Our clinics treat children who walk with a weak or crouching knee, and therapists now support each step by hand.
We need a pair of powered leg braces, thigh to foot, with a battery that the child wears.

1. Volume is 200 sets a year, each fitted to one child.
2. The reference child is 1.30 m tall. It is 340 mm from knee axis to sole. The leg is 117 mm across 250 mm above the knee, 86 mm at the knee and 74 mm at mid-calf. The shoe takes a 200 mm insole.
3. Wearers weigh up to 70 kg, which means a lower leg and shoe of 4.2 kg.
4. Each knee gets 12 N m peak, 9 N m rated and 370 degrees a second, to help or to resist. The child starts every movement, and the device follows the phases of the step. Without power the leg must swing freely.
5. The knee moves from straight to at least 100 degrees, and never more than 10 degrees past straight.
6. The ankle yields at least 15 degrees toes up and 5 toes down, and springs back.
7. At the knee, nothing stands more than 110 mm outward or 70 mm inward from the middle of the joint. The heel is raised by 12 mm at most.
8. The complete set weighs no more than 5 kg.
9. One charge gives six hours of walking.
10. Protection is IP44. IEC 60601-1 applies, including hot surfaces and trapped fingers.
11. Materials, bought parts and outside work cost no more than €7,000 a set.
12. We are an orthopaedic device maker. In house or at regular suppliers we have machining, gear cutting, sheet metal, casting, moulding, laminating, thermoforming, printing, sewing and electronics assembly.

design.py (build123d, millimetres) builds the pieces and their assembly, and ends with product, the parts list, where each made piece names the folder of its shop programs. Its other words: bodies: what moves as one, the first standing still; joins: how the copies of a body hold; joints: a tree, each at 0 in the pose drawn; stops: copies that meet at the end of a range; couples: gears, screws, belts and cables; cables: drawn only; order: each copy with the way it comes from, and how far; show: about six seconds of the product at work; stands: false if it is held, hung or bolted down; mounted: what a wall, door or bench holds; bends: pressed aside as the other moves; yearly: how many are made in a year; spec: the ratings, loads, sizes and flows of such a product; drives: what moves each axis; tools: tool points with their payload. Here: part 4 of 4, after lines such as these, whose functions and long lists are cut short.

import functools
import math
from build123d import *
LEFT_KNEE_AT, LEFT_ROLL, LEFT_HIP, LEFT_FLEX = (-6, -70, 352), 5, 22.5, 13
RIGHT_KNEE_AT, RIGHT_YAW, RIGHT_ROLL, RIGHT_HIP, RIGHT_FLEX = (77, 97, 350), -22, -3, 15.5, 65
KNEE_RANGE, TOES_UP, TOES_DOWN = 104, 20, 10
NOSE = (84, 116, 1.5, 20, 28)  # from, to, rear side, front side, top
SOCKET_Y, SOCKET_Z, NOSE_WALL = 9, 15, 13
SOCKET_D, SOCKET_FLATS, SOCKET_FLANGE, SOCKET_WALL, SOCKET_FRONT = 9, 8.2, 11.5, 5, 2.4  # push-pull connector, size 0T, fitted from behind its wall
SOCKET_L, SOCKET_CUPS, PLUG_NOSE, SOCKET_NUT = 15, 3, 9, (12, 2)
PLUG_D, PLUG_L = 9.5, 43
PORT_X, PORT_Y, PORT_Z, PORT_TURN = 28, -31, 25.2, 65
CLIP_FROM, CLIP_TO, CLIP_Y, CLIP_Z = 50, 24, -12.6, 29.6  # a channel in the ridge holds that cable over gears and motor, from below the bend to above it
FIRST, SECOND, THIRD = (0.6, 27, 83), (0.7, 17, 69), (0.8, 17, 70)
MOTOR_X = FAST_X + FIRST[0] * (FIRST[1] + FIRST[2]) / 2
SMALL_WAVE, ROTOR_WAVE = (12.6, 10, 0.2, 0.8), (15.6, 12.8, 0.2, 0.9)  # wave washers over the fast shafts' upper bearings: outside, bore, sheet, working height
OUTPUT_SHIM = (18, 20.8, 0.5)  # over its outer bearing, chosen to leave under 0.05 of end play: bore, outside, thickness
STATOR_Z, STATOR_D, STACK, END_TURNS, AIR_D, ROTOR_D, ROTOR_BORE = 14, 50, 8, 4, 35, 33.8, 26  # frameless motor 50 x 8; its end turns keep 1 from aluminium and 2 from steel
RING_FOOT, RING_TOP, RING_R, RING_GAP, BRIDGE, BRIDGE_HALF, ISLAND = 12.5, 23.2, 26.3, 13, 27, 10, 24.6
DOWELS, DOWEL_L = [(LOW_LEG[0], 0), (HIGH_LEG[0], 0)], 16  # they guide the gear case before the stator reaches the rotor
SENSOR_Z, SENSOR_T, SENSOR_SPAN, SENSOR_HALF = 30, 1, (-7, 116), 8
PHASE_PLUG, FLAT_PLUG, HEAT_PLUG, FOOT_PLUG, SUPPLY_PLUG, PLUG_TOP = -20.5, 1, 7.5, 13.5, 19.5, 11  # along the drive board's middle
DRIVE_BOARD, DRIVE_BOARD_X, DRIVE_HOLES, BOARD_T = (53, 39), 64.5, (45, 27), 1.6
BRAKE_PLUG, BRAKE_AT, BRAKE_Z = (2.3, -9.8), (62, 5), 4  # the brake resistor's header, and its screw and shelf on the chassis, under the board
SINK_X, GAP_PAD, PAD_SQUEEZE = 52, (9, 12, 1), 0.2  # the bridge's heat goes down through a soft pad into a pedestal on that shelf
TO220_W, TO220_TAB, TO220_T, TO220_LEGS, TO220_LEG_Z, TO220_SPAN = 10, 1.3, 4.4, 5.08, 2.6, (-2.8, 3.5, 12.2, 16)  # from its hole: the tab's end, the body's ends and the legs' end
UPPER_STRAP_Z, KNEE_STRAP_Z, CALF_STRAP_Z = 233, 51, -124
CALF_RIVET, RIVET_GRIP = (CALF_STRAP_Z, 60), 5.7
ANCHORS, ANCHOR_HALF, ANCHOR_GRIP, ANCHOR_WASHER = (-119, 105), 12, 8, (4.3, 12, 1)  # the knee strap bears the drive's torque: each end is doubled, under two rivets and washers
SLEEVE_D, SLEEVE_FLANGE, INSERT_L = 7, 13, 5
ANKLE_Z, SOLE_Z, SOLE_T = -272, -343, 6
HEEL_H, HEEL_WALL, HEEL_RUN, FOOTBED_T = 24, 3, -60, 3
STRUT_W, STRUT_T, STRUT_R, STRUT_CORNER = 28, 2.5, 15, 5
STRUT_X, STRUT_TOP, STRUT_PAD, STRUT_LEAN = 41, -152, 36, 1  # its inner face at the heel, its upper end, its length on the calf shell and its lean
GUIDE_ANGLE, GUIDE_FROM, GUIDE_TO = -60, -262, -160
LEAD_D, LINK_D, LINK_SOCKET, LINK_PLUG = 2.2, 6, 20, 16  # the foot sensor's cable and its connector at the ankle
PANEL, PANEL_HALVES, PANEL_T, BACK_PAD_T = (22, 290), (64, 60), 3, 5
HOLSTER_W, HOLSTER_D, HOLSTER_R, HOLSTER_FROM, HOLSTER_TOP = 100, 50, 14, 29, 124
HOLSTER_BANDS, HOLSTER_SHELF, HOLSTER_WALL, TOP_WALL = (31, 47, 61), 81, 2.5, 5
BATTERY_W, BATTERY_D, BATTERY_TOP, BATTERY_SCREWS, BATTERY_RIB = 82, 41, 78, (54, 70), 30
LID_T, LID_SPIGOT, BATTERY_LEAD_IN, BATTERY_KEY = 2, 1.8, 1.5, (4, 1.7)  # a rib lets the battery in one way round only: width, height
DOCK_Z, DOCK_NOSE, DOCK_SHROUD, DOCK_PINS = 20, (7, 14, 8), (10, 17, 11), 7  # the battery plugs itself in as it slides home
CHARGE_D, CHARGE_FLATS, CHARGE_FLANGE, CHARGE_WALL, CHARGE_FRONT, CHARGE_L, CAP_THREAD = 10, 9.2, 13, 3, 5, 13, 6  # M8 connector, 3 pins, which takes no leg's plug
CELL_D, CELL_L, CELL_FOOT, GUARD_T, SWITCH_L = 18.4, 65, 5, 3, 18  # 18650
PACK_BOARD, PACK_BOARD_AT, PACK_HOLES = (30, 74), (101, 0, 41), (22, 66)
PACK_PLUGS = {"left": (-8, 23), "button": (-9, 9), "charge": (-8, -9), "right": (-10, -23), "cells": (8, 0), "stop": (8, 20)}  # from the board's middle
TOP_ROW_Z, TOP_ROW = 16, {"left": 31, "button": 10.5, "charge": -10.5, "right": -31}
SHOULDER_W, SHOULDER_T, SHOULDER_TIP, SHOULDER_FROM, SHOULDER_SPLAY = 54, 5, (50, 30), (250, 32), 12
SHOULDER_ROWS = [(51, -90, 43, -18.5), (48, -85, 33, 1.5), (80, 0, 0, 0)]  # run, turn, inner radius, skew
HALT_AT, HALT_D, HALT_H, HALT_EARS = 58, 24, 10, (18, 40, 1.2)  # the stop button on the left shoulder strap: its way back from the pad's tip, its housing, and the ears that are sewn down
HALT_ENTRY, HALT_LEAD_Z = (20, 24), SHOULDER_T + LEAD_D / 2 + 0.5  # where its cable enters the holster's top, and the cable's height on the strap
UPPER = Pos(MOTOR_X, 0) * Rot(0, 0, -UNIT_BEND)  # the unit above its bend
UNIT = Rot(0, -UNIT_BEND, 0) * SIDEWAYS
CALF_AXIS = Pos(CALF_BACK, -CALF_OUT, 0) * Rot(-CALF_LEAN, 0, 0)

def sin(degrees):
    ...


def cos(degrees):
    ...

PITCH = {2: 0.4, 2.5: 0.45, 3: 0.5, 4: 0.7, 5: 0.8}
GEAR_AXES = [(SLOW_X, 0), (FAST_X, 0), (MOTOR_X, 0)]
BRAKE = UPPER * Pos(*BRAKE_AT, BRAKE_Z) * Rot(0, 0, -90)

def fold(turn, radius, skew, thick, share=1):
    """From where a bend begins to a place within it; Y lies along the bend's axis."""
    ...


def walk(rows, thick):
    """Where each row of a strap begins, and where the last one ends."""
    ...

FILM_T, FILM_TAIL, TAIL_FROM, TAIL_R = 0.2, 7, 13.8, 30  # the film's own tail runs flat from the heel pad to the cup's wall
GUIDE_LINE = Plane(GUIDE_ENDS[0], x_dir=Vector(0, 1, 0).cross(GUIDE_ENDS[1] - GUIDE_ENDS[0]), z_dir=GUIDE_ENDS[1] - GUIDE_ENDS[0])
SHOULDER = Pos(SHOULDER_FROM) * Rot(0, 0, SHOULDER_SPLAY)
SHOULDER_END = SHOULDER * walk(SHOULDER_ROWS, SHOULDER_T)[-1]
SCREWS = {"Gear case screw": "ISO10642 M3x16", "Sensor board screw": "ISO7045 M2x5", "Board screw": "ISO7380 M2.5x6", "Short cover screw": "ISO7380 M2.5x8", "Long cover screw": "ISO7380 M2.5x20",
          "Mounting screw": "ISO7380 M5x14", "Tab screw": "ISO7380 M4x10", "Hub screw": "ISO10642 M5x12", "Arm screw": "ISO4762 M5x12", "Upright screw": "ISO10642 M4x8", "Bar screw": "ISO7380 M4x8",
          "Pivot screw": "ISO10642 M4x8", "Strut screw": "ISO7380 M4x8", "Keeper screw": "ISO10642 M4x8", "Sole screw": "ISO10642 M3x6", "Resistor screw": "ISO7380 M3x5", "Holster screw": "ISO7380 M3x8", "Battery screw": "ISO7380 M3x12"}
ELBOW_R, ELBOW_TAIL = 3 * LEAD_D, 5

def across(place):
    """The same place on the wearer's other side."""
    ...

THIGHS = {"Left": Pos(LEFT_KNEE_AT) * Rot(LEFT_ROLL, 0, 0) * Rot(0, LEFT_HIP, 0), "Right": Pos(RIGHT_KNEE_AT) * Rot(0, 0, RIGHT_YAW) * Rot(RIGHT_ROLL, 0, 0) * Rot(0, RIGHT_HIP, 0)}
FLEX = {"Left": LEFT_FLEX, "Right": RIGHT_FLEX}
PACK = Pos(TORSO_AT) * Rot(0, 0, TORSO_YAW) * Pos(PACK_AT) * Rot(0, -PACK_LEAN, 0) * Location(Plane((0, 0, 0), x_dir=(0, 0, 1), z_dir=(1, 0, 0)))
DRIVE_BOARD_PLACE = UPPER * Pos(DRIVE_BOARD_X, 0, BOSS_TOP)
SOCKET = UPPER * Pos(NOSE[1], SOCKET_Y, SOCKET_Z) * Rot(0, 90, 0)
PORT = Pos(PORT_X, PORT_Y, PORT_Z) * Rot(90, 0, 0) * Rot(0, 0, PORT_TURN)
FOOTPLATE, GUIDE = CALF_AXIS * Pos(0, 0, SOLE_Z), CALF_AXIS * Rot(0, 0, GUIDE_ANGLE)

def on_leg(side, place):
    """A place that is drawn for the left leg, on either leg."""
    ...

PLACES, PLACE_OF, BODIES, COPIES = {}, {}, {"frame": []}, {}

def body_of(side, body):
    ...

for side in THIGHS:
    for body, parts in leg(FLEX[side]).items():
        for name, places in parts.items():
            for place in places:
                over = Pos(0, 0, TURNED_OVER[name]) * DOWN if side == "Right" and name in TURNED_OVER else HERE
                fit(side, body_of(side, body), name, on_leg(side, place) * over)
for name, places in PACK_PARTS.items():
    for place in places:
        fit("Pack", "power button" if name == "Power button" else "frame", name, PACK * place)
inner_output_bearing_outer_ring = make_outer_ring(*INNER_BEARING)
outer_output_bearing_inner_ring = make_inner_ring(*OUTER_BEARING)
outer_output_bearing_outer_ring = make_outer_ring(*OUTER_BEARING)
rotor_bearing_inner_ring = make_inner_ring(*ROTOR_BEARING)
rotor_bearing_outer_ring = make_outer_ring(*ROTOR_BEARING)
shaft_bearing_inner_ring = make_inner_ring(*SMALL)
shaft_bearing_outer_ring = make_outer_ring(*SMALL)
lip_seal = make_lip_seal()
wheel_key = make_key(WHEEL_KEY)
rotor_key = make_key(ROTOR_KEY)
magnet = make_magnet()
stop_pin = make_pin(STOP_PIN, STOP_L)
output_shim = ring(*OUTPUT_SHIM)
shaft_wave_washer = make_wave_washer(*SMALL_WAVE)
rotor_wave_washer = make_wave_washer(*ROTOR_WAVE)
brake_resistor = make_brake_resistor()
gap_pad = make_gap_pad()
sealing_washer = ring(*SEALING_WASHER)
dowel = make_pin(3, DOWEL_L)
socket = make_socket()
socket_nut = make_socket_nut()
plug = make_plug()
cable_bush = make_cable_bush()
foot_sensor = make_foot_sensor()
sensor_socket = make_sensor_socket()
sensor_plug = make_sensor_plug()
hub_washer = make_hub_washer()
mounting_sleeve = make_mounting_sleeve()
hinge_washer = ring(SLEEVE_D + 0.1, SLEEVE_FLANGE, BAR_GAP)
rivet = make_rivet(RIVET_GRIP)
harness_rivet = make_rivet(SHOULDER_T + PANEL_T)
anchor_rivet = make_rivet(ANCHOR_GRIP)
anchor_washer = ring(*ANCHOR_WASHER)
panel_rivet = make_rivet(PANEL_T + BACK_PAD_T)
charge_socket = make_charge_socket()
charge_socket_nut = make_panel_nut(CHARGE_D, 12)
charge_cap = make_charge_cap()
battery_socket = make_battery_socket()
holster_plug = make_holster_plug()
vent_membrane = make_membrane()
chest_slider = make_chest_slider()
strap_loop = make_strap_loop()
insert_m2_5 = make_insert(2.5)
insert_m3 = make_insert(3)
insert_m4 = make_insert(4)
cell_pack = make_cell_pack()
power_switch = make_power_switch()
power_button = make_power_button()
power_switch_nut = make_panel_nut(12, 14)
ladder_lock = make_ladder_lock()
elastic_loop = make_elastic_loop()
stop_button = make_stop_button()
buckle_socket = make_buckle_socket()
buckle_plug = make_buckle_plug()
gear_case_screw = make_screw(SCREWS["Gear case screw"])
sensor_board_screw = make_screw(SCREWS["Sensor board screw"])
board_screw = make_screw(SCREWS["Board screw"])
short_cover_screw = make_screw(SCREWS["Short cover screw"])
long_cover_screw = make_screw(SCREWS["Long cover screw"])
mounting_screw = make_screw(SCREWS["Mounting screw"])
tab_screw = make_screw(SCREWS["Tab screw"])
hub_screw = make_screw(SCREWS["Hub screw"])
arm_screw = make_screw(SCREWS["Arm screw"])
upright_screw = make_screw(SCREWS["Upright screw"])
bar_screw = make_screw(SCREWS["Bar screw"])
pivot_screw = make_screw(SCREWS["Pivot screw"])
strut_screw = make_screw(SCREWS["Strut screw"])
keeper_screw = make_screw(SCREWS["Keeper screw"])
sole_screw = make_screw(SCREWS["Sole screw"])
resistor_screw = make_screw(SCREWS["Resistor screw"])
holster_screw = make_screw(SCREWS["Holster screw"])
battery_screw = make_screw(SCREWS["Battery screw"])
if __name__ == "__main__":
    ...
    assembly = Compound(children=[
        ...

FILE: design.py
        *[place * inner_output_bearing_outer_ring for place in PLACES["Inner output bearing outer ring"]],  # Inner output bearing outer ring
        *[place * outer_output_bearing_inner_ring for place in PLACES["Outer output bearing inner ring"]],  # Outer output bearing inner ring
        *[place * outer_output_bearing_outer_ring for place in PLACES["Outer output bearing outer ring"]],  # Outer output bearing outer ring
        *[place * rotor_bearing_inner_ring for place in PLACES["Rotor bearing inner ring"]],  # Rotor bearing inner ring
        *[place * rotor_bearing_outer_ring for place in PLACES["Rotor bearing outer ring"]],  # Rotor bearing outer ring
        *[place * shaft_bearing_inner_ring for place in PLACES["Shaft bearing inner ring"]],  # Shaft bearing inner ring
        *[place * shaft_bearing_outer_ring for place in PLACES["Shaft bearing outer ring"]],  # Shaft bearing outer ring
        *[place * lip_seal for place in PLACES["Lip seal"]],  # Lip seal
        *[place * wheel_key for place in PLACES["Wheel key"]],  # Wheel key
        *[place * rotor_key for place in PLACES["Rotor key"]],  # Rotor key
        *[place * magnet for place in PLACES["Magnet"]],  # Magnet
        *[place * stop_pin for place in PLACES["Stop pin"]],  # Stop pin
        *[place * output_shim for place in PLACES["Output shim"]],  # Output shim
        *[place * shaft_wave_washer for place in PLACES["Shaft wave washer"]],  # Shaft wave washer
        *[place * rotor_wave_washer for place in PLACES["Rotor wave washer"]],  # Rotor wave washer
        *[place * brake_resistor for place in PLACES["Brake resistor"]],  # Brake resistor
        *[place * gap_pad for place in PLACES["Gap pad"]],  # Gap pad
        *[place * sealing_washer for place in PLACES["Sealing washer"]],  # Sealing washer
        *[place * dowel for place in PLACES["Dowel"]],  # Dowel
        *[place * socket for place in PLACES["Socket"]],  # Socket
        *[place * socket_nut for place in PLACES["Socket nut"]],  # Socket nut
        *[place * plug for place in PLACES["Plug"]],  # Plug
        *[place * cable_bush for place in PLACES["Cable bush"]],  # Cable bush
        *[place * foot_sensor for place in PLACES["Foot sensor"]],  # Foot sensor
        *[place * sensor_socket for place in PLACES["Sensor socket"]],  # Sensor socket
        *[place * sensor_plug for place in PLACES["Sensor plug"]],  # Sensor plug
        *[place * hub_washer for place in PLACES["Hub washer"]],  # Hub washer
        *[place * mounting_sleeve for place in PLACES["Mounting sleeve"]],  # Mounting sleeve
        *[place * hinge_washer for place in PLACES["Hinge washer"]],  # Hinge washer
        *[place * rivet for place in PLACES["Rivet"]],  # Rivet
        *[place * harness_rivet for place in PLACES["Harness rivet"]],  # Harness rivet
        *[place * anchor_rivet for place in PLACES["Anchor rivet"]],  # Anchor rivet
        *[place * anchor_washer for place in PLACES["Anchor washer"]],  # Anchor washer
        *[place * panel_rivet for place in PLACES["Panel rivet"]],  # Panel rivet
        *[place * charge_socket for place in PLACES["Charge socket"]],  # Charge socket
        *[place * charge_socket_nut for place in PLACES["Charge socket nut"]],  # Charge socket nut
        *[place * charge_cap for place in PLACES["Charge cap"]],  # Charge cap
        *[place * battery_socket for place in PLACES["Battery socket"]],  # Battery socket
        *[place * holster_plug for place in PLACES["Holster plug"]],  # Holster plug
        *[place * vent_membrane for place in PLACES["Vent membrane"]],  # Vent membrane
        *[place * chest_slider for place in PLACES["Chest slider"]],  # Chest slider
        *[place * strap_loop for place in PLACES["Strap loop"]],  # Strap loop
        *[place * insert_m2_5 for place in PLACES["Insert M2.5"]],  # Insert M2.5
        *[place * insert_m3 for place in PLACES["Insert M3"]],  # Insert M3
        *[place * insert_m4 for place in PLACES["Insert M4"]],  # Insert M4
        *[place * cell_pack for place in PLACES["Cell pack"]],  # Cell pack
        *[place * power_switch for place in PLACES["Power switch"]],  # Power switch
        *[place * power_button for place in PLACES["Power button"]],  # Power button
        *[place * power_switch_nut for place in PLACES["Power switch nut"]],  # Power switch nut
        *[place * ladder_lock for place in PLACES["Ladder lock"]],  # Ladder lock
        *[place * elastic_loop for place in PLACES["Elastic loop"]],  # Elastic loop
        *[place * stop_button for place in PLACES["Stop button"]],  # Stop button
        *[place * buckle_socket for place in PLACES["Buckle socket"]],  # Buckle socket
        *[place * buckle_plug for place in PLACES["Buckle plug"]],  # Buckle plug
        *[place * gear_case_screw for place in PLACES["Gear case screw"]],  # Gear case screw
        *[place * sensor_board_screw for place in PLACES["Sensor board screw"]],  # Sensor board screw
        *[place * board_screw for place in PLACES["Board screw"]],  # Board screw
        *[place * short_cover_screw for place in PLACES["Short cover screw"]],  # Short cover screw
        *[place * long_cover_screw for place in PLACES["Long cover screw"]],  # Long cover screw
        *[place * mounting_screw for place in PLACES["Mounting screw"]],  # Mounting screw
        *[place * tab_screw for place in PLACES["Tab screw"]],  # Tab screw
        *[place * hub_screw for place in PLACES["Hub screw"]],  # Hub screw
        *[place * arm_screw for place in PLACES["Arm screw"]],  # Arm screw
        *[place * upright_screw for place in PLACES["Upright screw"]],  # Upright screw
        *[place * bar_screw for place in PLACES["Bar screw"]],  # Bar screw
        *[place * pivot_screw for place in PLACES["Pivot screw"]],  # Pivot screw
        *[place * strut_screw for place in PLACES["Strut screw"]],  # Strut screw
        *[place * keeper_screw for place in PLACES["Keeper screw"]],  # Keeper screw
        *[place * sole_screw for place in PLACES["Sole screw"]],  # Sole screw
        *[place * resistor_screw for place in PLACES["Resistor screw"]],  # Resistor screw
        *[place * holster_screw for place in PLACES["Holster screw"]],  # Holster screw
        *[place * battery_screw for place in PLACES["Battery screw"]],  # Battery screw
    ])


# ================================================================ the product
def point(place):
    return [round(v, 3) for v in place.position]


def heading(place, along=(0, 0, 1), length=1):
    return [round(length * v, 5) for v in ((place * Pos(along)).position - place.position).normalized()]


def made(name, material, finish, **more):
    return {name: {"folder": name.lower().replace(" ", "_"), "material": material, "finish": finish, **more}}


def made_both(name, material, finish, **more):
    return {**made(f"Left {name}", material, finish, **more), **made(f"Right {name}", material, finish, **more)}


def thread(d, start, end, male=False, pitch=None):
    return {"male": male, "d": d, "pitch": pitch or PITCH[d], "from": [0, 0, start], "to": [0, 0, end]}


GEAR_STEEL, BLACK_ALLOY, BLACK, WHITE = "case-hardening steel 16MnCr5", "black anodised aluminium", "#202022 plastic", "#e9e8f0 plastic"
BLACK_FOAM, BLACK_CLOTH = "#111113 rubber", "#151517 fabric"
MOTOR = "frameless torque motor 50 x 8, bore 26, 0.25 N m at 6.8 A, 0.7 N m peak, 5000 rpm at 24 V, with thermistor"
POWER_SWITCH = "panel push button 12 mm, latching, flush, 2 A, with green ring lamp 24 V"
SOCKET_NAME, BUCKLE_NAME = "push-pull panel socket, size 0T, 4 pins, 60 V, 7 A, potted, IP68", "side-release buckle 20 mm, acetal, black"
PIECES = {
    **made_both("chassis", "aluminium 6061-T6", BLACK_ALLOY), **made("Gear case", "aluminium 7075-T6", BLACK_ALLOY), **made_both("cover", "PA12", BLACK),
    **made("Gasket", "foam", BLACK_FOAM), **made("Holster gasket", "foam", BLACK_FOAM), **made("Button", "silicone", "#b9d9f5 plastic"), **made("Bumper", "TPU", "black rubber"),
    **made("Drive board", "FR4", "green"), **made("Sensor board", "FR4", "green"), **made("Pack board", "FR4", "green"),
    **made("Output shaft", "alloy steel 42CrMo4", "nickel"), **made("Spacer", "aluminium 6061-T6", "aluminium"), **made("Rotor hub", "aluminium 7075-T6", "aluminium"),
    **made("Hub washer", "aluminium 7075-T6", "aluminium"), **made("Mounting sleeve", "aluminium 7075-T6", "aluminium"),
    **{key: value for name in ("Sector", "Slow shaft", "Slow wheel", "Fast shaft", "Fast wheel", "Rotor shaft") for key, value in made(name, GEAR_STEEL, "phosphated steel").items()},
    **made_both("drive arm", "aluminium 7075-T6", "aluminium"), **made("Upright", "aluminium 7075-T6", "aluminium"), **made("Condyle plate", "PA12", BLACK), **made("Condyle pad", "foam", BLACK_FOAM),
    **made("Upper hinge bar", "stainless steel 304", "stainless steel"), **made("Lower hinge bar", "stainless steel 304", "stainless steel"), **made("Hinge sleeve", "phosphor bronze", "bronze"),
    **made_both("thigh shell", "PA12", WHITE), **made_both("calf shell", "PA12", WHITE), **made_both("thigh liner", "foam", BLACK_FOAM), **made_both("calf liner", "foam", BLACK_FOAM),
    **{key: value for name in ("Upper strap", "Knee strap", "Loop tab", "Calf strap", "Upper hook tab", "Knee hook tab", "Calf hook tab", "Lock tab", "Chest strap") for key, value in made(name, "fabric", BLACK_CLOTH).items()},
    **made("Strut", "stainless spring steel 301", "#e9e8f0 paint"), **made("Keeper", "stainless steel 304", "#e9e8f0 paint"), **made("Cable guide", "PA12", WHITE),
    **made_both("footplate", "PA12", BLACK), **made("Toe", "rubber EPDM", "black rubber"), **made_both("footbed", "foam", BLACK_FOAM),
    **made("Back panel", "ABS", BLACK), **made("Back pad", "fabric", BLACK_CLOTH), **made("Holster", "PA12", BLACK), **made("Battery case", "PA12", BLACK), **made("Battery lid", "PA12", BLACK),
    **made_both("shoulder strap", "fabric", BLACK_CLOTH), **made_both("side strap", "fabric", BLACK_CLOTH),
    "Motor stator": {"bought": MOTOR, "material": "laminated silicon steel", "finish": "steel", "grams": 39.6},
    "Motor windings": {"bought": MOTOR, "material": "copper, potted", "finish": "copper", "grams": 43},
    "Motor rotor": {"bought": MOTOR, "material": "steel ring with neodymium magnets", "finish": "nickel", "grams": 32.5},
    **{f"{name} bearing {which} ring": {"bought": f"BEARING {size}"} for name, size in (("Inner output", 6803), ("Outer output", 6801), ("Rotor", 688), ("Shaft", 695)) for which in ("inner", "outer")},
    "Lip seal": {"bought": "rotary shaft seal 17 x 23 x 3, type G, nbr", "material": "rubber NBR", "finish": "black rubber", "grams": 1.3},
    "Wheel key": {"bought": "parallel key DIN6885 A 2 x 2 x 8, steel C45, filed to 5 long", "material": "steel C45", "finish": "bright steel", "grams": 0.14},
    "Rotor key": {"bought": "parallel key DIN6885 A 3 x 3 x 8, steel C45", "material": "steel C45", "finish": "bright steel", "grams": 0.5},
    "Magnet": {"bought": "disc magnet 6 x 2.5, N35, magnetised across its diameter", "material": "neodymium", "finish": "nickel", "grams": 0.53},
    "Stop pin": {"bought": "hardened dowel pin 6 m6 x 16, steel, ISO 8734", "material": "hardened steel, 60 HRC", "finish": "ground steel", "grams": 3.55},
    **{f"{name} wave washer": {"bought": "wave spring washer for bearing {}, {} x {} x {}, {} N".format(bearing, *size[:3], newtons), "material": "spring steel", "finish": "blackened steel", "grams": grams, "flexible": True}
       for name, bearing, size, newtons, grams in (("Shaft", 695, SMALL_WAVE, 15, 0.07), ("Rotor", 688, ROTOR_WAVE, 20, 0.1))},
    "Output shim": {"bought": "shim ring for a bearing's outer ring, {} x {} x {}, from a set in steps of 0.05".format(*OUTPUT_SHIM), "material": "spring steel", "finish": "bright steel", "grams": 0.33},
    "Gap pad": {"bought": "thermal gap pad {} x {} x {}, soft silicone, 3 W/m K, insulating, self-adhesive".format(*GAP_PAD), "material": "silicone", "finish": "grey rubber", "grams": 0.3},
    "Brake resistor": {"bought": "thick-film power resistor TO-220, insulated tab, 22 ohm, 50 W", "material": "copper, ceramic and epoxy", "finish": "black plastic", "grams": 2},
    "Dowel": {"bought": f"ISO2338 3x{DOWEL_L}"}, "Sealing washer": {"bought": "NYLON M2.5", "finish": "black plastic"},
    "Socket": {"bought": SOCKET_NAME, "material": "brass", "finish": "#1c1c1e paint", "grams": 6, "threads": [thread(SOCKET_D, SOCKET_FRONT, -SOCKET_WALL, True, 0.6)]},
    "Socket nut": {"bought": "slotted round panel nut M9 x 0.6", "material": "brass", "finish": "#1c1c1e paint", "grams": 0.7, "threads": [thread(SOCKET_D, SOCKET_NUT[1], 0, pitch=0.6)]},
    "Charge socket": {"bought": "circular connector M8 A, 3 pins, panel socket, rear mount, 60 V, 3 A, IP67", "material": "brass", "finish": "nickel", "grams": 5,
                      "threads": [thread(CHARGE_D, CHARGE_FRONT, -CHARGE_WALL, True, 0.75), thread(8, CHARGE_FRONT, CHARGE_FRONT - CAP_THREAD - 1, pitch=1)]},
    "Charge socket nut": {"bought": "panel nut M10 x 0.75", "material": "brass", "finish": "nickel", "grams": 0.8, "threads": [thread(CHARGE_D, 0, -2, pitch=0.75)]},
    "Charge cap": {"bought": "screw cap for an M8 socket, IP67", "material": "PA6", "finish": BLACK, "grams": 0.8, "threads": [thread(8, 0, -CAP_THREAD, True, 1)]},
    **{name: {"bought": f"blind-mate power {half}, panel mount, 2 poles, 60 V, 15 A", "material": "PA6", "finish": BLACK, "grams": 2.5} for name, half in (("Battery socket", "socket"), ("Holster plug", "plug"))},
    "Vent membrane": {"bought": "self-adhesive pressure relief vent, polyester-backed membrane, 19 mm, IP67", "material": "PET", "finish": "black plastic", "grams": 0.1},
    "Plug": {"bought": "push-pull cable plug, size 0T, 4 pins, 60 V, 7 A, keyed, with bend relief", "material": "PA6", "finish": BLACK, "grams": 9},
    "Cable bush": {"bought": "split snap-in right-angle strain relief grommet for a 2.2 mm cable, hole 6.4", "material": "rubber", "finish": "black rubber", "grams": 0.5},
    **{name: {"bought": "inline cable connector 6 mm, 4 pins, keyed, IP67", "material": "PA6", "finish": BLACK, "grams": 0.8} for name in ("Sensor socket", "Sensor plug")},
    "Foot sensor": {"bought": "force sensor film, three resistive zones, 3.3 V, with flat tail", "material": "PET", "finish": "#c9862b plastic", "grams": 0.6},
    "Hinge washer": {"bought": "plain-bearing thrust washer 7 x 13 x 0.5, self-lubricating polyamide", "material": "PA6", "finish": "grey plastic", "grams": 0.07},
    **{name: {"bought": f"RIVET 4x{grip}", "material": "aluminium 5052-H32", "finish": BLACK_ALLOY} for name, grip in (("Rivet", RIVET_GRIP), ("Anchor rivet", ANCHOR_GRIP), ("Harness rivet", SHOULDER_T + PANEL_T))},
    "Panel rivet": {"bought": f"RIVET 4x{PANEL_T + BACK_PAD_T}", "material": "aluminium 5052-H32", "finish": "aluminium"},  # when set, it draws the pad down and its head sinks in
    "Anchor washer": {"bought": "large washer ISO7093 M4, 12 x 1, black zinc steel", "material": "mild steel S235", "finish": "blackened steel", "grams": 0.77},
    "Strap loop": {"bought": "rectangular strap loop 50 mm, wire 3", "material": "stainless steel 304", "finish": "stainless steel", "grams": 7.3},
    **{f"Insert M{d}": {"bought": f"INSERT M{d}x{INSERT_L}"} for d in (2.5, 3, 4)},
    "Cell pack": {"bought": "lithium-ion battery pack 7S1P 18650, 25.2 V, 3.5 Ah, 10 A, with protection board, balancer and thermistor", "material": "lithium-ion cells", "finish": "#2c5fb0 plastic", "grams": 345},
    "Power switch": {"bought": POWER_SWITCH, "material": "stainless steel 304", "finish": "stainless steel", "grams": 5, "threads": [thread(12, 0, -12, True, 0.75)]},
    "Power button": {"bought": POWER_SWITCH, "material": "stainless steel 304", "finish": "stainless steel", "grams": 0.8},
    "Power switch nut": {"bought": "panel nut M12 x 0.75", "material": "brass", "finish": "nickel", "grams": 1, "threads": [thread(12, 0, -2, pitch=0.75)]},
    "Ladder lock": {"bought": "ladder lock 25 mm, acetal, black", "material": "pom", "finish": "black plastic", "grams": 3.4},
    "Elastic loop": {"bought": "elastic keeper loop for 25 mm webbing, 10 wide, black", "material": "fabric", "finish": BLACK_CLOTH, "grams": 0.4},
    "Stop button": {"bought": "flat push button 24 mm in a sealed housing with sewing ears, normally closed, red, with 2-core cable 2.2 mm, IP65", "material": "PA6", "finish": "red plastic", "grams": 5},
    "Chest slider": {"bought": "sternum strap slider 20 mm, acetal, black", "material": "pom", "finish": "black plastic", "grams": 0.6},
    "Buckle socket": {"bought": BUCKLE_NAME, "material": "pom", "finish": "black plastic", "grams": 2.1},
    "Buckle plug": {"bought": BUCKLE_NAME, "material": "pom", "finish": "black plastic", "grams": 1.9},
    **{name: {"bought": size, "finish": "stainless steel"} for name, size in SCREWS.items()}}


def named(side):
    """Gives a side's copy of a piece by its number there, from 0."""
    return lambda name, k=0: COPIES[side, name][k]


def leg_joins(side):
    one, every = named(side), lambda name: COPIES[side, name]
    shafts = ("Slow shaft", "Slow shaft", "Fast shaft", "Fast shaft", "Rotor shaft")
    pressed = [*zip(every("Shaft bearing outer ring"), [one("Chassis")] * 3), *zip(every("Shaft bearing inner ring"), map(one, shafts)),
               *((pin, one("Chassis")) for pin in (*every("Stop pin"), *every("Dowel"))), *((bumper, one("Gear case")) for bumper in every("Bumper")),
               *zip(every("Insert M4"), [one("Thigh shell")] * 3 + [one("Calf shell")] * 9),
               *((one(a), one(b)) for a, b in (("Inner output bearing outer ring", "Chassis"), ("Lip seal", "Chassis"), ("Sector", "Output shaft"), ("Drive arm", "Output shaft"),
                                               ("Inner output bearing inner ring", "Output shaft"), ("Outer output bearing inner ring", "Output shaft"), ("Rotor bearing inner ring", "Rotor shaft"),
                                               ("Slow wheel", "Slow shaft"), ("Fast wheel", "Fast shaft"), ("Rotor hub", "Rotor shaft")))]
    glued = [*zip(every("Magnet"), (one("Output shaft"), one("Rotor shaft"))), *((sleeve, one("Thigh shell")) for sleeve in every("Mounting sleeve")),
             *((one(a), one(b)) for a, b in (("Motor stator", "Gear case"), ("Motor rotor", "Rotor hub"), ("Condyle plate", "Drive arm"), ("Condyle pad", "Condyle plate"), ("Thigh liner", "Thigh shell"),
                                             ("Upper strap", "Thigh shell"), ("Calf liner", "Calf shell"), ("Cable guide", "Calf shell"), ("Toe", "Footplate"), ("Foot sensor", "Footplate"), ("Footbed", "Footplate"),
                                             ("Gasket", "Chassis"), ("Gap pad", "Chassis")))]
    # A strap's free end runs through its loop, and its hook tab holds on the wrap wherever the wearer sets it
    linked = [(one("Strap loop", k), one(strap)) for k, strap in ((0, "Upper strap"), (1, "Knee strap"), (1, "Loop tab"), (2, "Calf strap"))]
    snapped = [(one(a), one(b)) for a, b in (("Plug", "Socket"), ("Cable bush", "Cover"), ("Button", "Cover"), ("Sensor socket", "Cable guide"))]
    sewn = [(one(f"{name} hook tab"), one(f"{name} strap")) for name in ("Upper", "Knee", "Calf")]  # and each strap's doubled end is sewn down on itself, with a box stitch
    return [[a, b, how] for how, pairs in (("press", pressed), ("glue", glued), ("linked", linked), ("snap", snapped), ("sew", sewn)) for a, b in pairs]


def pack_joins():
    one, every = named("Pack"), lambda name: COPIES["Pack", name]
    joins = [[insert, one(host), "press"] for insert, host in zip((*every("Insert M3"), *every("Insert M2.5")), ["Holster"] * 4 + ["Battery case"] * 4 + ["Holster"] * 4)]  # knurled and melted in
    joins += [[one("Cell pack"), one("Battery case"), "glue"], [one("Battery lid"), one("Battery case"), "glue"], [one("Back pad"), one("Back panel"), "glue"], [one("Holster gasket"), one("Back panel"), "glue"], [one("Stop button"), one("Left shoulder strap"), "sew"]]
    joins += [[one("Battery socket"), one("Battery lid"), "glue"], [one("Holster plug"), one("Holster"), "glue"], *([membrane, one("Battery case"), "glue"] for membrane in every("Vent membrane"))]
    for k, (side, half) in enumerate((("Left", "Buckle socket"), ("Right", "Buckle plug"))):
        shoulder, side_strap = one(f"{side} shoulder strap"), one(f"{side} side strap")
        joins += [[one("Plug", k), one("Socket", k), "snap"], [side_strap, one("Back pad"), "sew"], [one("Lock tab", k), shoulder, "sew"], [one("Chest strap", k), shoulder, "sew"], [one("Chest slider", k), one("Chest strap", k), "sew"],
                  [one("Elastic loop", k), side_strap, "sew"], [one("Ladder lock", k), one("Lock tab", k), "sew"], [one("Ladder lock", k), side_strap, "tie"], [one(half), one("Chest strap", k), "sew"]]  # the side strap isn't knotted: it is reeved through the lock, which holds it by friction
    return joins


def leg_joints(side):
    name, unit = side.lower(), on_leg(side, UNIT)
    axis = heading(THIGHS[side], (0, -1, 0))
    return [{"name": f"{name} knee", "type": "hinge", "on": "frame", "moves": f"{name} shank", "at": point(THIGHS[side]), "axis": axis, "range": [-FLEX[side], KNEE_RANGE - FLEX[side]]},
            *({"name": f"{name} {shaft}", "type": "hinge", "on": "frame", "moves": f"{name} {shaft}", "at": point(unit * Pos(x, 0, STATOR_Z)), "axis": axis} for shaft, (x, _) in zip(SHAFTS, GEAR_AXES))]


def ankle(side):
    """The strut carries the foot."""
    name, strut = side.lower(), named(side)("Strut")
    middle = PLACE_OF[strut] * Pos(STRUT_TOP - ANKLE_Z, 0, STRUT_T / 2)  # it bends evenly from the calf shell to the sole
    return {"name": f"{name} ankle", "type": "hinge", "on": f"{name} shank", "moves": f"{name} foot", "at": point(middle), "axis": heading(middle, (0, 1, 0)), "range": [-TOES_UP, TOES_DOWN], "flexes": strut}


def leg_couples(side):
    one, joints = named(side), [f"{side.lower()} {name}" for name in ("knee", *SHAFTS)]
    meshes = (("Slow shaft", "Sector", THIRD), ("Fast shaft", "Slow wheel", SECOND), ("Rotor shaft", "Fast wheel", FIRST))
    return [{"follows": follows, "drive": drive, "ratio": -gear[2] / gear[1], "between": [one(pinion), one(wheel_name)]} for drive, follows, (pinion, wheel_name, gear) in zip(joints, joints[1:], meshes)]


OUT, IN = (0, 0, 1), (0, 0, -1)


def put(*copies, along=OUT, travel=40):
    """A step of the order; the way that it comes from is given in the first copy's own frame."""
    return {"put": list(copies), "from": heading(PLACE_OF[copies[0]], along), "travel": travel}


def each(copies, along=OUT, travel=20):
    return [put(copy, along=along, travel=travel) for copy in copies]


def aside(name, first, *steps):
    return {"group": name, "steps": [{"put": [first]}, *steps]}


def bring(name, by, along=OUT, travel=50):
    return {**put(by, along=along, travel=travel), "put": [f"@{name}"]}


def through_wall(socket, room, way):
    """A socket comes into its room by that way, and goes out through its wall."""
    return {"put": [socket], "path": [heading(PLACE_OF[socket], IN, room), way]}


def threaded(copy):
    return {"put": [copy], "in_place": "threaded"}  # straps are soft, and are laid round the shell and drawn through their loops and locks


def leg_order(side):
    one, every, s = named(side), lambda name: COPIES[side, name], side.lower()
    flat = OUT if side == "Left" else IN
    bearing = lambda name, along, outer=0, inner=0: put(one(f"{name} bearing outer ring", outer), one(f"{name} bearing inner ring", inner), along=along)
    from_inside = lambda copies: {"put": copies, "path": [heading(PLACE_OF[copies[0]], length=30), heading(PLACE_OF[one("Thigh liner")], length=220)]}
    inserts, bar_screws = every("Insert M4"), every("Bar screw")
    return [
        aside(f"{s} output", one("Output shaft"), put(one("Sector")), put(one("Spacer")), put(one("Magnet", 0))),
        aside(f"{s} fast gear", one("Fast shaft"), put(one("Wheel key", 1)), put(one("Fast wheel"), along=IN)),
        aside(f"{s} slow gear", one("Slow shaft"), put(one("Wheel key", 0)), put(one("Slow wheel"))),
        aside(f"{s} rotor set", one("Rotor shaft"), put(one("Rotor key")), put(one("Rotor hub")), put(one("Motor rotor")), put(one("Magnet", 1))),
        aside(f"{s} case", one("Gear case"), put(one("Output shim"), *every("Shaft wave washer"), one("Rotor wave washer"), along=IN),  # the shim is chosen with a depth gauge; grease holds them in their seats
              {**put(one("Gear case"), along=IN), "put": every("Bumper")}, put(one("Motor stator"), one("Motor windings"), along=IN)),
        aside(f"{s} cover", one("Cover"), put(one("Button")), through_wall(one("Socket"), NOSE_WALL + SOCKET_FRONT + 1, heading(PLACE_OF[one("Cover")], IN, 40)), put(one("Socket nut")), put(one("Cable bush"))),
        aside(f"{s} unit", one("Chassis"), bearing("Inner output", OUT), *(bearing("Shaft", OUT, k, 2 * k) for k in range(3)),
              put(*every("Stop pin"), *every("Dowel")), put(one("Brake resistor")), put(one("Resistor screw")), put(one("Gap pad")),
              *(bring(f"{s} {name}", one("Chassis")) for name in ("output", "fast gear", "slow gear", "rotor set")),
              bearing("Outer output", OUT), bearing("Shaft", OUT, 3, 1), bearing("Shaft", OUT, 4, 3), bearing("Rotor", OUT),
              bring(f"{s} case", one("Chassis")), put(*every("Gear case screw")),  # strips of shim in the air gap centre the rotor until these are tight
              put(one("Lip seal"), along=IN),  # greased, over the shaft's lead-in; until now its bore lets a tube back the bearing's inner ring while the output shaft is pressed in
              put(one("Sensor board")), put(*every("Sensor board screw")), put(one("Drive board")), put(*every("Board screw")),
              put(one("Gasket"), along=flat), bring(f"{s} cover", one("Cover")), put(*every("Sealing washer")), put(*every("Short cover screw"), *every("Long cover screw")),
              put(one("Drive arm"), along=IN), put(one("Hub washer")), put(one("Hub screw")), put(one("Condyle plate"), along=IN), put(one("Condyle pad"), along=IN)),
        aside(f"{s} foot", one("Strut"), put(one("Footplate")), put(*every("Sole screw")), put(one("Toe"), along=IN if side == "Left" else OUT), put(one("Foot sensor")), put(one("Footbed"))),
        aside(f"{s} calf", one("Calf shell"), *each(inserts[3:]), put(one("Cable guide"), along=(1, 0, 0)), put(one("Sensor socket"), one("Sensor plug"), along=(1, 0, 0)),
              put(one("Upright"), travel=50), put(*every("Upright screw"), bar_screws[2]),
              bring(f"{s} foot", one("Strut"), IN, 220), put(*every("Strut screw")), put(one("Keeper")), put(*every("Keeper screw")),
              threaded(one("Calf strap")), threaded(one("Strap loop", 2)), threaded(one("Calf hook tab")), put(one("Rivet", 2)), put(one("Calf liner"), travel=300)),
        aside(f"{s} hinge", one("Lower hinge bar"), put(one("Hinge washer")), put(one("Upper hinge bar")), put(one("Hinge sleeve")), put(one("Pivot screw"))),
        aside(f"{s} leg", one("Thigh shell"), *each(inserts[:3]), from_inside(every("Mounting sleeve")), threaded(one("Upper strap")), threaded(one("Strap loop", 0)), threaded(one("Loop tab")), threaded(one("Strap loop", 1)), threaded(one("Knee strap")),
              threaded(one("Upper hook tab")), threaded(one("Knee hook tab")), *each(every("Rivet")[:2]), *each(every("Anchor washer")), *each(every("Anchor rivet")),
              bring(f"{s} calf", one("Calf shell"), IN, 100), bring(f"{s} unit", one("Chassis")), from_inside(every("Mounting screw")), put(one("Tab screw")), put(*every("Arm screw")),
              bring(f"{s} hinge", one("Upper hinge bar")), put(*bar_screws[:2], *bar_screws[3:]), put(one("Thigh liner"), travel=300), put(one("Plug"))),
        bring(f"{s} leg", one("Thigh shell"), (0, -1 if side == "Left" else 1, 0), 400)]

def pack_order():
    one, every = named("Pack"), lambda name: COPIES["Pack", name]
    webbing = [threaded(copy) for name in ("Lock tab", "Left side strap", "Right side strap", "Chest strap") for copy in every(name)]
    opening = heading(PACK, IN, 40)
    return [aside("lid", one("Battery lid"), put(one("Battery socket"), along=IN)),
            aside("battery", one("Battery case"), *each(every("Insert M3")[4:]), put(*every("Vent membrane"), travel=90), put(one("Cell pack"), along=(1, 0, 0), travel=80), bring("lid", one("Battery lid"), (1, 0, 0))),
            aside("holster", one("Holster"), put(*every("Insert M3")[:4]), put(*every("Insert M2.5"), travel=50), put(one("Pack board"), travel=50), put(*every("Board screw"), travel=50),
                  *(through_wall(socket, TOP_WALL + SOCKET_FRONT + 1, opening) for socket in every("Socket")), through_wall(one("Charge socket"), TOP_WALL + CHARGE_FRONT + 1, opening),
                  put(*every("Socket nut")), put(one("Charge socket nut"), along=IN), put(one("Charge cap")),
                  put(one("Power switch nut"), along=(1, 0, 0)), put(one("Power switch"), one("Power button")), put(one("Holster plug"), along=IN, travel=70)),  # every lead is plugged in while the room is open
            {"put": [one("Back panel")]}, put(one("Holster gasket")), bring("holster", one("Holster")), put(*every("Holster screw")), threaded(one("Left shoulder strap")), threaded(one("Right shoulder strap")), put(*every("Harness rivet")), put(one("Stop button")),
            *each(every("Ladder lock")), *each([*every("Chest slider"), *every("Elastic loop")], (1, 0, 0), 10), put(one("Buckle socket"), one("Buckle plug")), *webbing, put(one("Back pad"), along=IN), put(*every("Panel rivet")),
            bring("battery", one("Battery case"), (-1, 0, 0), 60), *each(every("Battery screw")), put(*every("Plug"))]


def stations(body, place, *rows):
    """Points of a cable, each with its direction; place puts a point of the rows' frame into the product."""
    ends = [(place(Pos(row[:3])).position, place(Pos(Vector(row[:3]) + Vector(row[3:]))).position) for row in rows]
    return [[body, [round(v, 2) for v in a], [round(v, 3) for v in (b - a).normalized()]] for a, b in ends]


def cable(d, finish, *runs):
    return {"d": d, "finish": finish, "through": [station for run in runs for station in run]}


def slack(before, after, length, way):
    """Two runs of a cable, and between them the belly of a free loop of that length."""
    start, end = Vector(before[-1][1]), Vector(after[0][1])
    along = (end - start).normalized()
    belly = (way - along * way.dot(along)).normalized() * 0.45 * math.sqrt(length ** 2 - (end - start).length ** 2)
    return [*before, *stations("frame", lambda spot: spot, (*((start + end) / 2 + belly), *along)), *after]


KNEE_SLACK, HIP_SLACK = 130, 280  # free lengths across the knee, which takes up 123 when straight, and behind the hip
TAIL_BOW = 51  # from the leg's axis: the foot sensor's tail bows out so far above the heel cup, and is still slack with the toes down
KNEE_BELLY = {"Left": 55, "Right": -45}  # the loop lies in behind a straight knee, and a bent one pushes it out


def leg_cables(side):
    shank, knee = body_of(side, "shank"), Rot(0, -FLEX[side], 0)
    on = lambda frame, body="frame": lambda *rows: stations(body, lambda spot: on_leg(side, frame * spot), *rows)
    unit, high, board, guide = on(UNIT), on(UNIT * UPPER), on(UNIT * DRIVE_BOARD_PLACE), on(knee * GUIDE, shank)
    pack = lambda *rows: stations("frame", lambda spot: PACK * (spot if side == "Left" else across(spot)), *rows)
    coil, plug_end = STATOR_Z + STACK + END_TURNS - 1.4, HOLSTER_TOP + PLUG_L
    # The phase leads run beside the gear case's bridge, and turn in behind its end.
    phases = [cable(1.4, colour, unit((MOTOR_X + 23.4 * cos(angle), 23.4 * sin(angle), coil, 1, -0.2, 0), (124, 1.5 * k - BRIDGE_HALF - 2.7, 25, 1, 0.1, 0)), board((PHASE_PLUG - 4, 2.5 * k - 1, 15.4, 1, 0.3, -0.1), (PHASE_PLUG, 2.5 * k, PLUG_TOP, *IN)))
              for k, angle, colour in ((1, -28, "red plastic"), (0, -33, "yellow plastic"), (-1, -38, "blue plastic"))]
    # The leads from the cover lie in loops over the board, so that it can stand beside the unit while they are plugged in.
    supply = [cable(1.2, colour, high((NOSE[1] - SOCKET_L - SOCKET_CUPS, SOCKET_Y + 1.3 * a, SOCKET_Z + 1.3 * b, -1, 0, 0), (78, 16.5 - 1.3 * k, 22, -1, 0.1, 0.2), (66, 16.5 - 1.3 * k, 23.3, -1, 0, 0),
                                      (60.25 + 1.3 * k, 10.75, 24, 0, -1, 0.1), (66, 5 + 1.3 * k, 24.7, 1, 0, 0)), board((SUPPLY_PLUG - 5, 1 + 2.3 * k, 16.3, 1, -0.3, 0), (SUPPLY_PLUG, 2.5 * k, PLUG_TOP, *IN)))
              for (k, a, b), colour in zip(((1.5, -1, -1), (0.5, -1, 1), (-0.5, 1, -1), (-1.5, 1, 1)), ("red plastic", "black plastic", "white plastic", "blue plastic")[::1 if side == "Left" else -1])]
    header = BRAKE_PLUG[1] if side == "Left" else -BRAKE_PLUG[1]  # one board serves both legs
    brake = [cable(1, "grey plastic", on(UNIT * BRAKE)((TO220_SPAN[3], k * TO220_LEGS / 2, TO220_LEG_Z, 1, 0, 0), (23, k * TO220_LEGS / 2, TO220_LEG_Z, 1, 0, 0)),
                   high((65 + 2 * k, -22, 10, 0.3, 0, 1), (67.6 + 0.6 * k, -19, 19.3, 0.1, 1, 0.6)), board((BRAKE_PLUG[0] + 0.8 + 0.6 * k, header - k - 4.5, 11.8, 0, 1, 0), (BRAKE_PLUG[0], header - k, 7.6, *IN))) for k in (1, -1)]
    thermistor = cable(1, "white plastic", unit((MOTOR_X + 23.4 * cos(-44), 23.4 * sin(-44), coil, 1, -0.1, 0)), high((36, -7.5, 23, 1, 0.2, -0.3)), board((HEAT_PLUG - 14, -5, 10, 1, 0.1, 0), (HEAT_PLUG - 4, -1, 11, 1, 0.4, 0), (HEAT_PLUG, 0, 7.6, *IN)))
    # The flat cable, 5.5 wide, runs straight on from its socket, under the roof and through the gate.
    # Over the drive board two slanting folds, with a twist of 12 degrees between them, bring it to the other socket.
    flat = cable(0.3, "white plastic", unit(*((x, 0, z, 1, 0, 0) for z, span in ((SENSOR_Z + SENSOR_T + 0.7, (SENSOR_SPAN[1] - 1, 121)), (27.6, (138, 146))) for x in span)),
                 board((FLAT_PLUG - 12, 5.4, 10.3, 0.3, -0.6, -0.75), *((FLAT_PLUG - back, 0, BOARD_T + 0.7, 1, 0, 0) for back in (6, 4))))
    line, port = on(knee * GUIDE * Location(GUIDE_LINE), shank), on(UNIT * PORT)
    belly = Vector(heading(on_leg(side, Rot(0, -FLEX[side] / 2, 0) * Rot(0, 0, KNEE_BELLY[side])), (1, 0, 0)))
    # The film's flat tail rises inside the heel cup, and its bend above the cup gives as the strut flexes.
    heel = on(knee * GUIDE, body_of(side, "foot"))
    sole = cable(FILM_T, "#c9862b plastic", heel(*((x, 0, SOLE_Z + FILM_T / 2, 1, 0, 0) for x in (TAIL_FROM, TAIL_R))),
                 heel((TAIL_R + 1.5, 0, SOLE_Z + 2, *OUT), (TAIL_R + 1.5, 0, SOLE_Z + HEEL_H - 2, *OUT), (TAIL_BOW, 0, SOLE_Z + HEEL_H + 19, *OUT)),
                 line((0, 0, -LINK_PLUG - 4, *OUT), (0, 0, -LINK_PLUG, *OUT)))
    foot = cable(LEAD_D, "black rubber", line((0, 0, LINK_SOCKET, *OUT), (0, 0, GUIDE_TO - GUIDE_FROM, *OUT)),
                 slack(guide((47.6, 0, CALF_STRAP_Z, *OUT), (48.5, 0, -92, 0.1, 0, 1)), port((-ELBOW_R - ELBOW_TAIL, 0, ELBOW_R, 1, 0, 0)), KNEE_SLACK, belly),
                 port((-ELBOW_R, 0, ELBOW_R, 1, 0, 0), (0, 0, 0, *IN)), unit((PORT_X, -24, PORT_Z, 0, 1, 0), (37, -13.8, 26.8, 1, 0.3, 0.3), *((x, CLIP_Y, CLIP_Z, 1, 0, 0) for x in (CLIP_FROM, MOTOR_X - 6))),
                 high(*((x, CLIP_Y, CLIP_Z, 1, 0, 0) for x in (3, CLIP_TO)), (36, -7.5, 26.8, 1, 0.3, -0.2), (62, -3.6, 25, 1, 0, 0), (69, -10.6, 24.7, 0, -1, 0), (62, -17.6, 24, -1, 0, 0), (55, -10.6, 23, 0, 1, 0), (62, -3.6, 22.5, 1, 0, 0)),
                 board((FOOT_PLUG - 7, -1.5, 14.3, 1, 0.3, 0), (FOOT_PLUG, 0, 7.6, *IN)))
    main = cable(5, "black rubber", slack(pack((plug_end, TOP_ROW["left"], TOP_ROW_Z, 1, 0, 0), (plug_end + 19, TOP_ROW["left"] + 17, TOP_ROW_Z, 0, 1, 0), (plug_end - 6, 64, TOP_ROW_Z, -1, 0, 0), (40, 58, 8, -1, 0, -0.2)),
                                          on(UNIT * SOCKET)((0, 0, PLUG_L + 45, *IN), (0, 0, PLUG_L, *IN)), HIP_SLACK, Vector(1, 0, -1)))
    return [*phases, thermistor, *supply, *brake, flat, sole, foot, main]


def pack_cables():
    pack, header = lambda *rows: stations("frame", lambda spot: PACK * spot, *rows), PACK_BOARD_AT[2] - PLUG_TOP
    deep = {"button": SWITCH_L + 5, "charge": CHARGE_L}
    leads = [cable(2.6, "grey plastic", pack((HOLSTER_TOP - deep.get(name, SOCKET_L + SOCKET_CUPS), y, TOP_ROW_Z, -1, 0, 0), (PACK_BOARD_AT[0] + PACK_PLUGS[name][0], PACK_PLUGS[name][1], header, *OUT)))
             for name, y in TOP_ROW.items()]
    guard, cups = CELL_FOOT + CELL_L + GUARD_T + 0.8, BATTERY_TOP + LID_T + DOCK_SHROUD[2] + SOCKET_CUPS
    for s, colour in ((1, "red plastic"), (-1, "black plastic")):
        leads += [cable(1.6, colour, pack((guard, 14 * s, 33, 0, s, 0), (guard, 24 * s, 33, 0, s, 0), (guard, 30.5 * s, 26.5, *IN), (guard, 24 * s, DOCK_Z, 0, -s, 0), (BATTERY_TOP - 2, (DOCK_PINS / 2 + 1.2) * s, DOCK_Z, 0, -s, 0))),
                  cable(1.6, colour, pack((cups, DOCK_PINS / 2 * s, DOCK_Z, 1, 0, 0), (103, 1.25 * s, 22, 1, 0, 0.2), (PACK_BOARD_AT[0] + PACK_PLUGS["cells"][0], 1.25 * s, header, *OUT)))]
    # The stop button's cable runs up from the holster and over the left shoulder strap, to which it is stitched.
    over = [SHOULDER * place * Pos(run, 0) * fold(turn, radius, skew, SHOULDER_T, k / 4) * Rot(0, 0, -skew)
            for place, (run, turn, radius, skew) in zip(walk(SHOULDER_ROWS, SHOULDER_T), SHOULDER_ROWS[:2]) for k in range(5)]
    leads.append(cable(LEAD_D, "black rubber", pack((PACK_BOARD_AT[0] + PACK_PLUGS["stop"][0], PACK_PLUGS["stop"][1], header, *IN), *((x, *HALT_ENTRY, 1, 0, 0) for x in (HOLSTER_TOP - TOP_WALL, HOLSTER_TOP + 1))),
                       *[stations("frame", lambda spot: PACK * at * spot, (0, 0, HALT_LEAD_Z, 1, 0, 0)) for at in (SHOULDER, *over, SHOULDER_END * Pos(-HALT_AT - HALT_D / 2, 0))]))
    return leads


def stride(left, right, left_ankle, right_ankle, seconds):
    return {"move": {"left knee": left - LEFT_FLEX, "right knee": right - RIGHT_FLEX, "left ankle": left_ankle, "right ankle": right_ankle}, "seconds": seconds}


SHAFTS = ("slow shaft", "fast shaft", "rotor")
RATED_TORQUE, PEAK_TORQUE, KNEE_SPEED = 9, 12, 370  # at 88% through the gears, these ask 0.20 and 0.27 N m and 3170 rpm of the motor
product = {
    "name": "Powered knee-ankle-foot orthoses",
    "yearly": 200,
    "pieces": PIECES,
    "bodies": BODIES,
    "joins": [*leg_joins("Left"), *leg_joins("Right"), *pack_joins()],
    "joints": [*leg_joints("Left"), *leg_joints("Right"), ankle("Left"), ankle("Right"),
               {"name": "power button", "type": "slide", "on": "frame", "moves": "power button", "at": point(PLACE_OF["Power button-1"]), "axis": heading(PLACE_OF["Power button-1"], IN), "range": [0, 1.5]}],
    "stops": [{"joint": f"{side.lower()} knee", "at": flex - FLEX[side], "between": [named(side)("Sector"), named(side)("Bumper", k)]} for side in THIGHS for k, flex in enumerate((KNEE_RANGE, 0))],  # the wedge is met there; a hard blow meets the stop pin 8 degrees later
    "bends": [[bumper, named(side)("Sector")] for side in THIGHS for bumper in COPIES[side, "Bumper"]],
    "couples": [*leg_couples("Left"), *leg_couples("Right")],
    "drives": [{"joint": f"{side.lower()} knee", "by": [named(side)("Motor stator"), named(side)("Motor rotor")], "rated": RATED_TORQUE, "peak": PEAK_TORQUE, "speed": KNEE_SPEED, "brake": False} for side in THIGHS],
    "tools": [{"on": named(side)("Calf shell"), "at": point(on_leg(side, Rot(0, -FLEX[side], 0) * CALF_AXIS * Pos(0, 0, -170))), "payload_kg": 4.2} for side in THIGHS],  # the lower leg and shoe of a wearer of 70 kg
    # Rails. 25.2 V from the cell pack, 10 A at most, through the battery's connector, a 7 A fuse and the pack board's switch, which the power button and the stop button open: either cuts both drives. After a stop it stays open until the power button is turned off and on.
    #   The switch blocks both ways, so that a knee that swings fast without power can't charge the cells. The charger has a socket of its own, and holds the switch open while it is plugged in.
    #   The rail reaches each drive board (4.5 A at most; 7.2 A in the phases at 12 N m) by the 4-core cable, with CAN. The motor makes 0.041 V for each degree a second of the knee:
    #   15 V in a swing of 370, the rail's 25 V at 610 and 33 V at 800. Braking current flows back to the cells; if they refuse it or a plug is pulled, each drive board switches
    #   its brake resistor in at 31 V (22 ohm, 44 W, on the chassis), under the bridge's 35 V. A 30 V suppressor on each drive board and on the pack board clips spikes.
    #   3.3 V, 0.15 A, from a converter on the pack board (radio) and on each drive board (controller, sensors).
    # Each motor: three phase leads and a thermistor lead to its drive board's bridge, 8 A peak. No brakes: the knees swing free without power.
    #   Gait asks 9 N m for a third of each stride, 5 N m RMS: 2.6 W in the winding and 1.5 W on the board. Both reach the chassis, which stands 10 to 15 K over the room.
    #   A steady 9 N m makes 12 W, and is held for a quarter of an hour. The torque fades out when a second thermistor, on the copper under a board screw, finds the chassis at 48 C (IEC 60601-1, metal that may be touched).
    # Rotor and knee angle sensors, the unit's button and its lamp: on the sensor board, by the flat cable. Foot sensor: three analogue inputs, by the 2.2 mm cable.
    "cables": [*leg_cables("Left"), *leg_cables("Right"), *pack_cables()],
    "order": [*pack_order(), *leg_order("Left"), *leg_order("Right")],
    "show": [stride(8, 30, -5, 2, 0.7), stride(18, 8, -10, 0, 0.7), stride(65, 16, 5, 2, 0.9), stride(30, 6, 1, -5, 0.7), stride(5, 20, 0, -10, 0.7), stride(LEFT_FLEX, RIGHT_FLEX, 0, 0, 0.9)],
    "stands": False,
    "mounted": ["Left thigh shell-1", "Right thigh shell-1", "Back panel-1"],  # no wall holds these: they are strapped to the wearer
    "spec": {"grams": 4200, "volts": 25.2, "ip": 44, "loads": [{"joint": f"{side.lower()} knee", "newton_metres": PEAK_TORQUE} for side in THIGHS]},
}
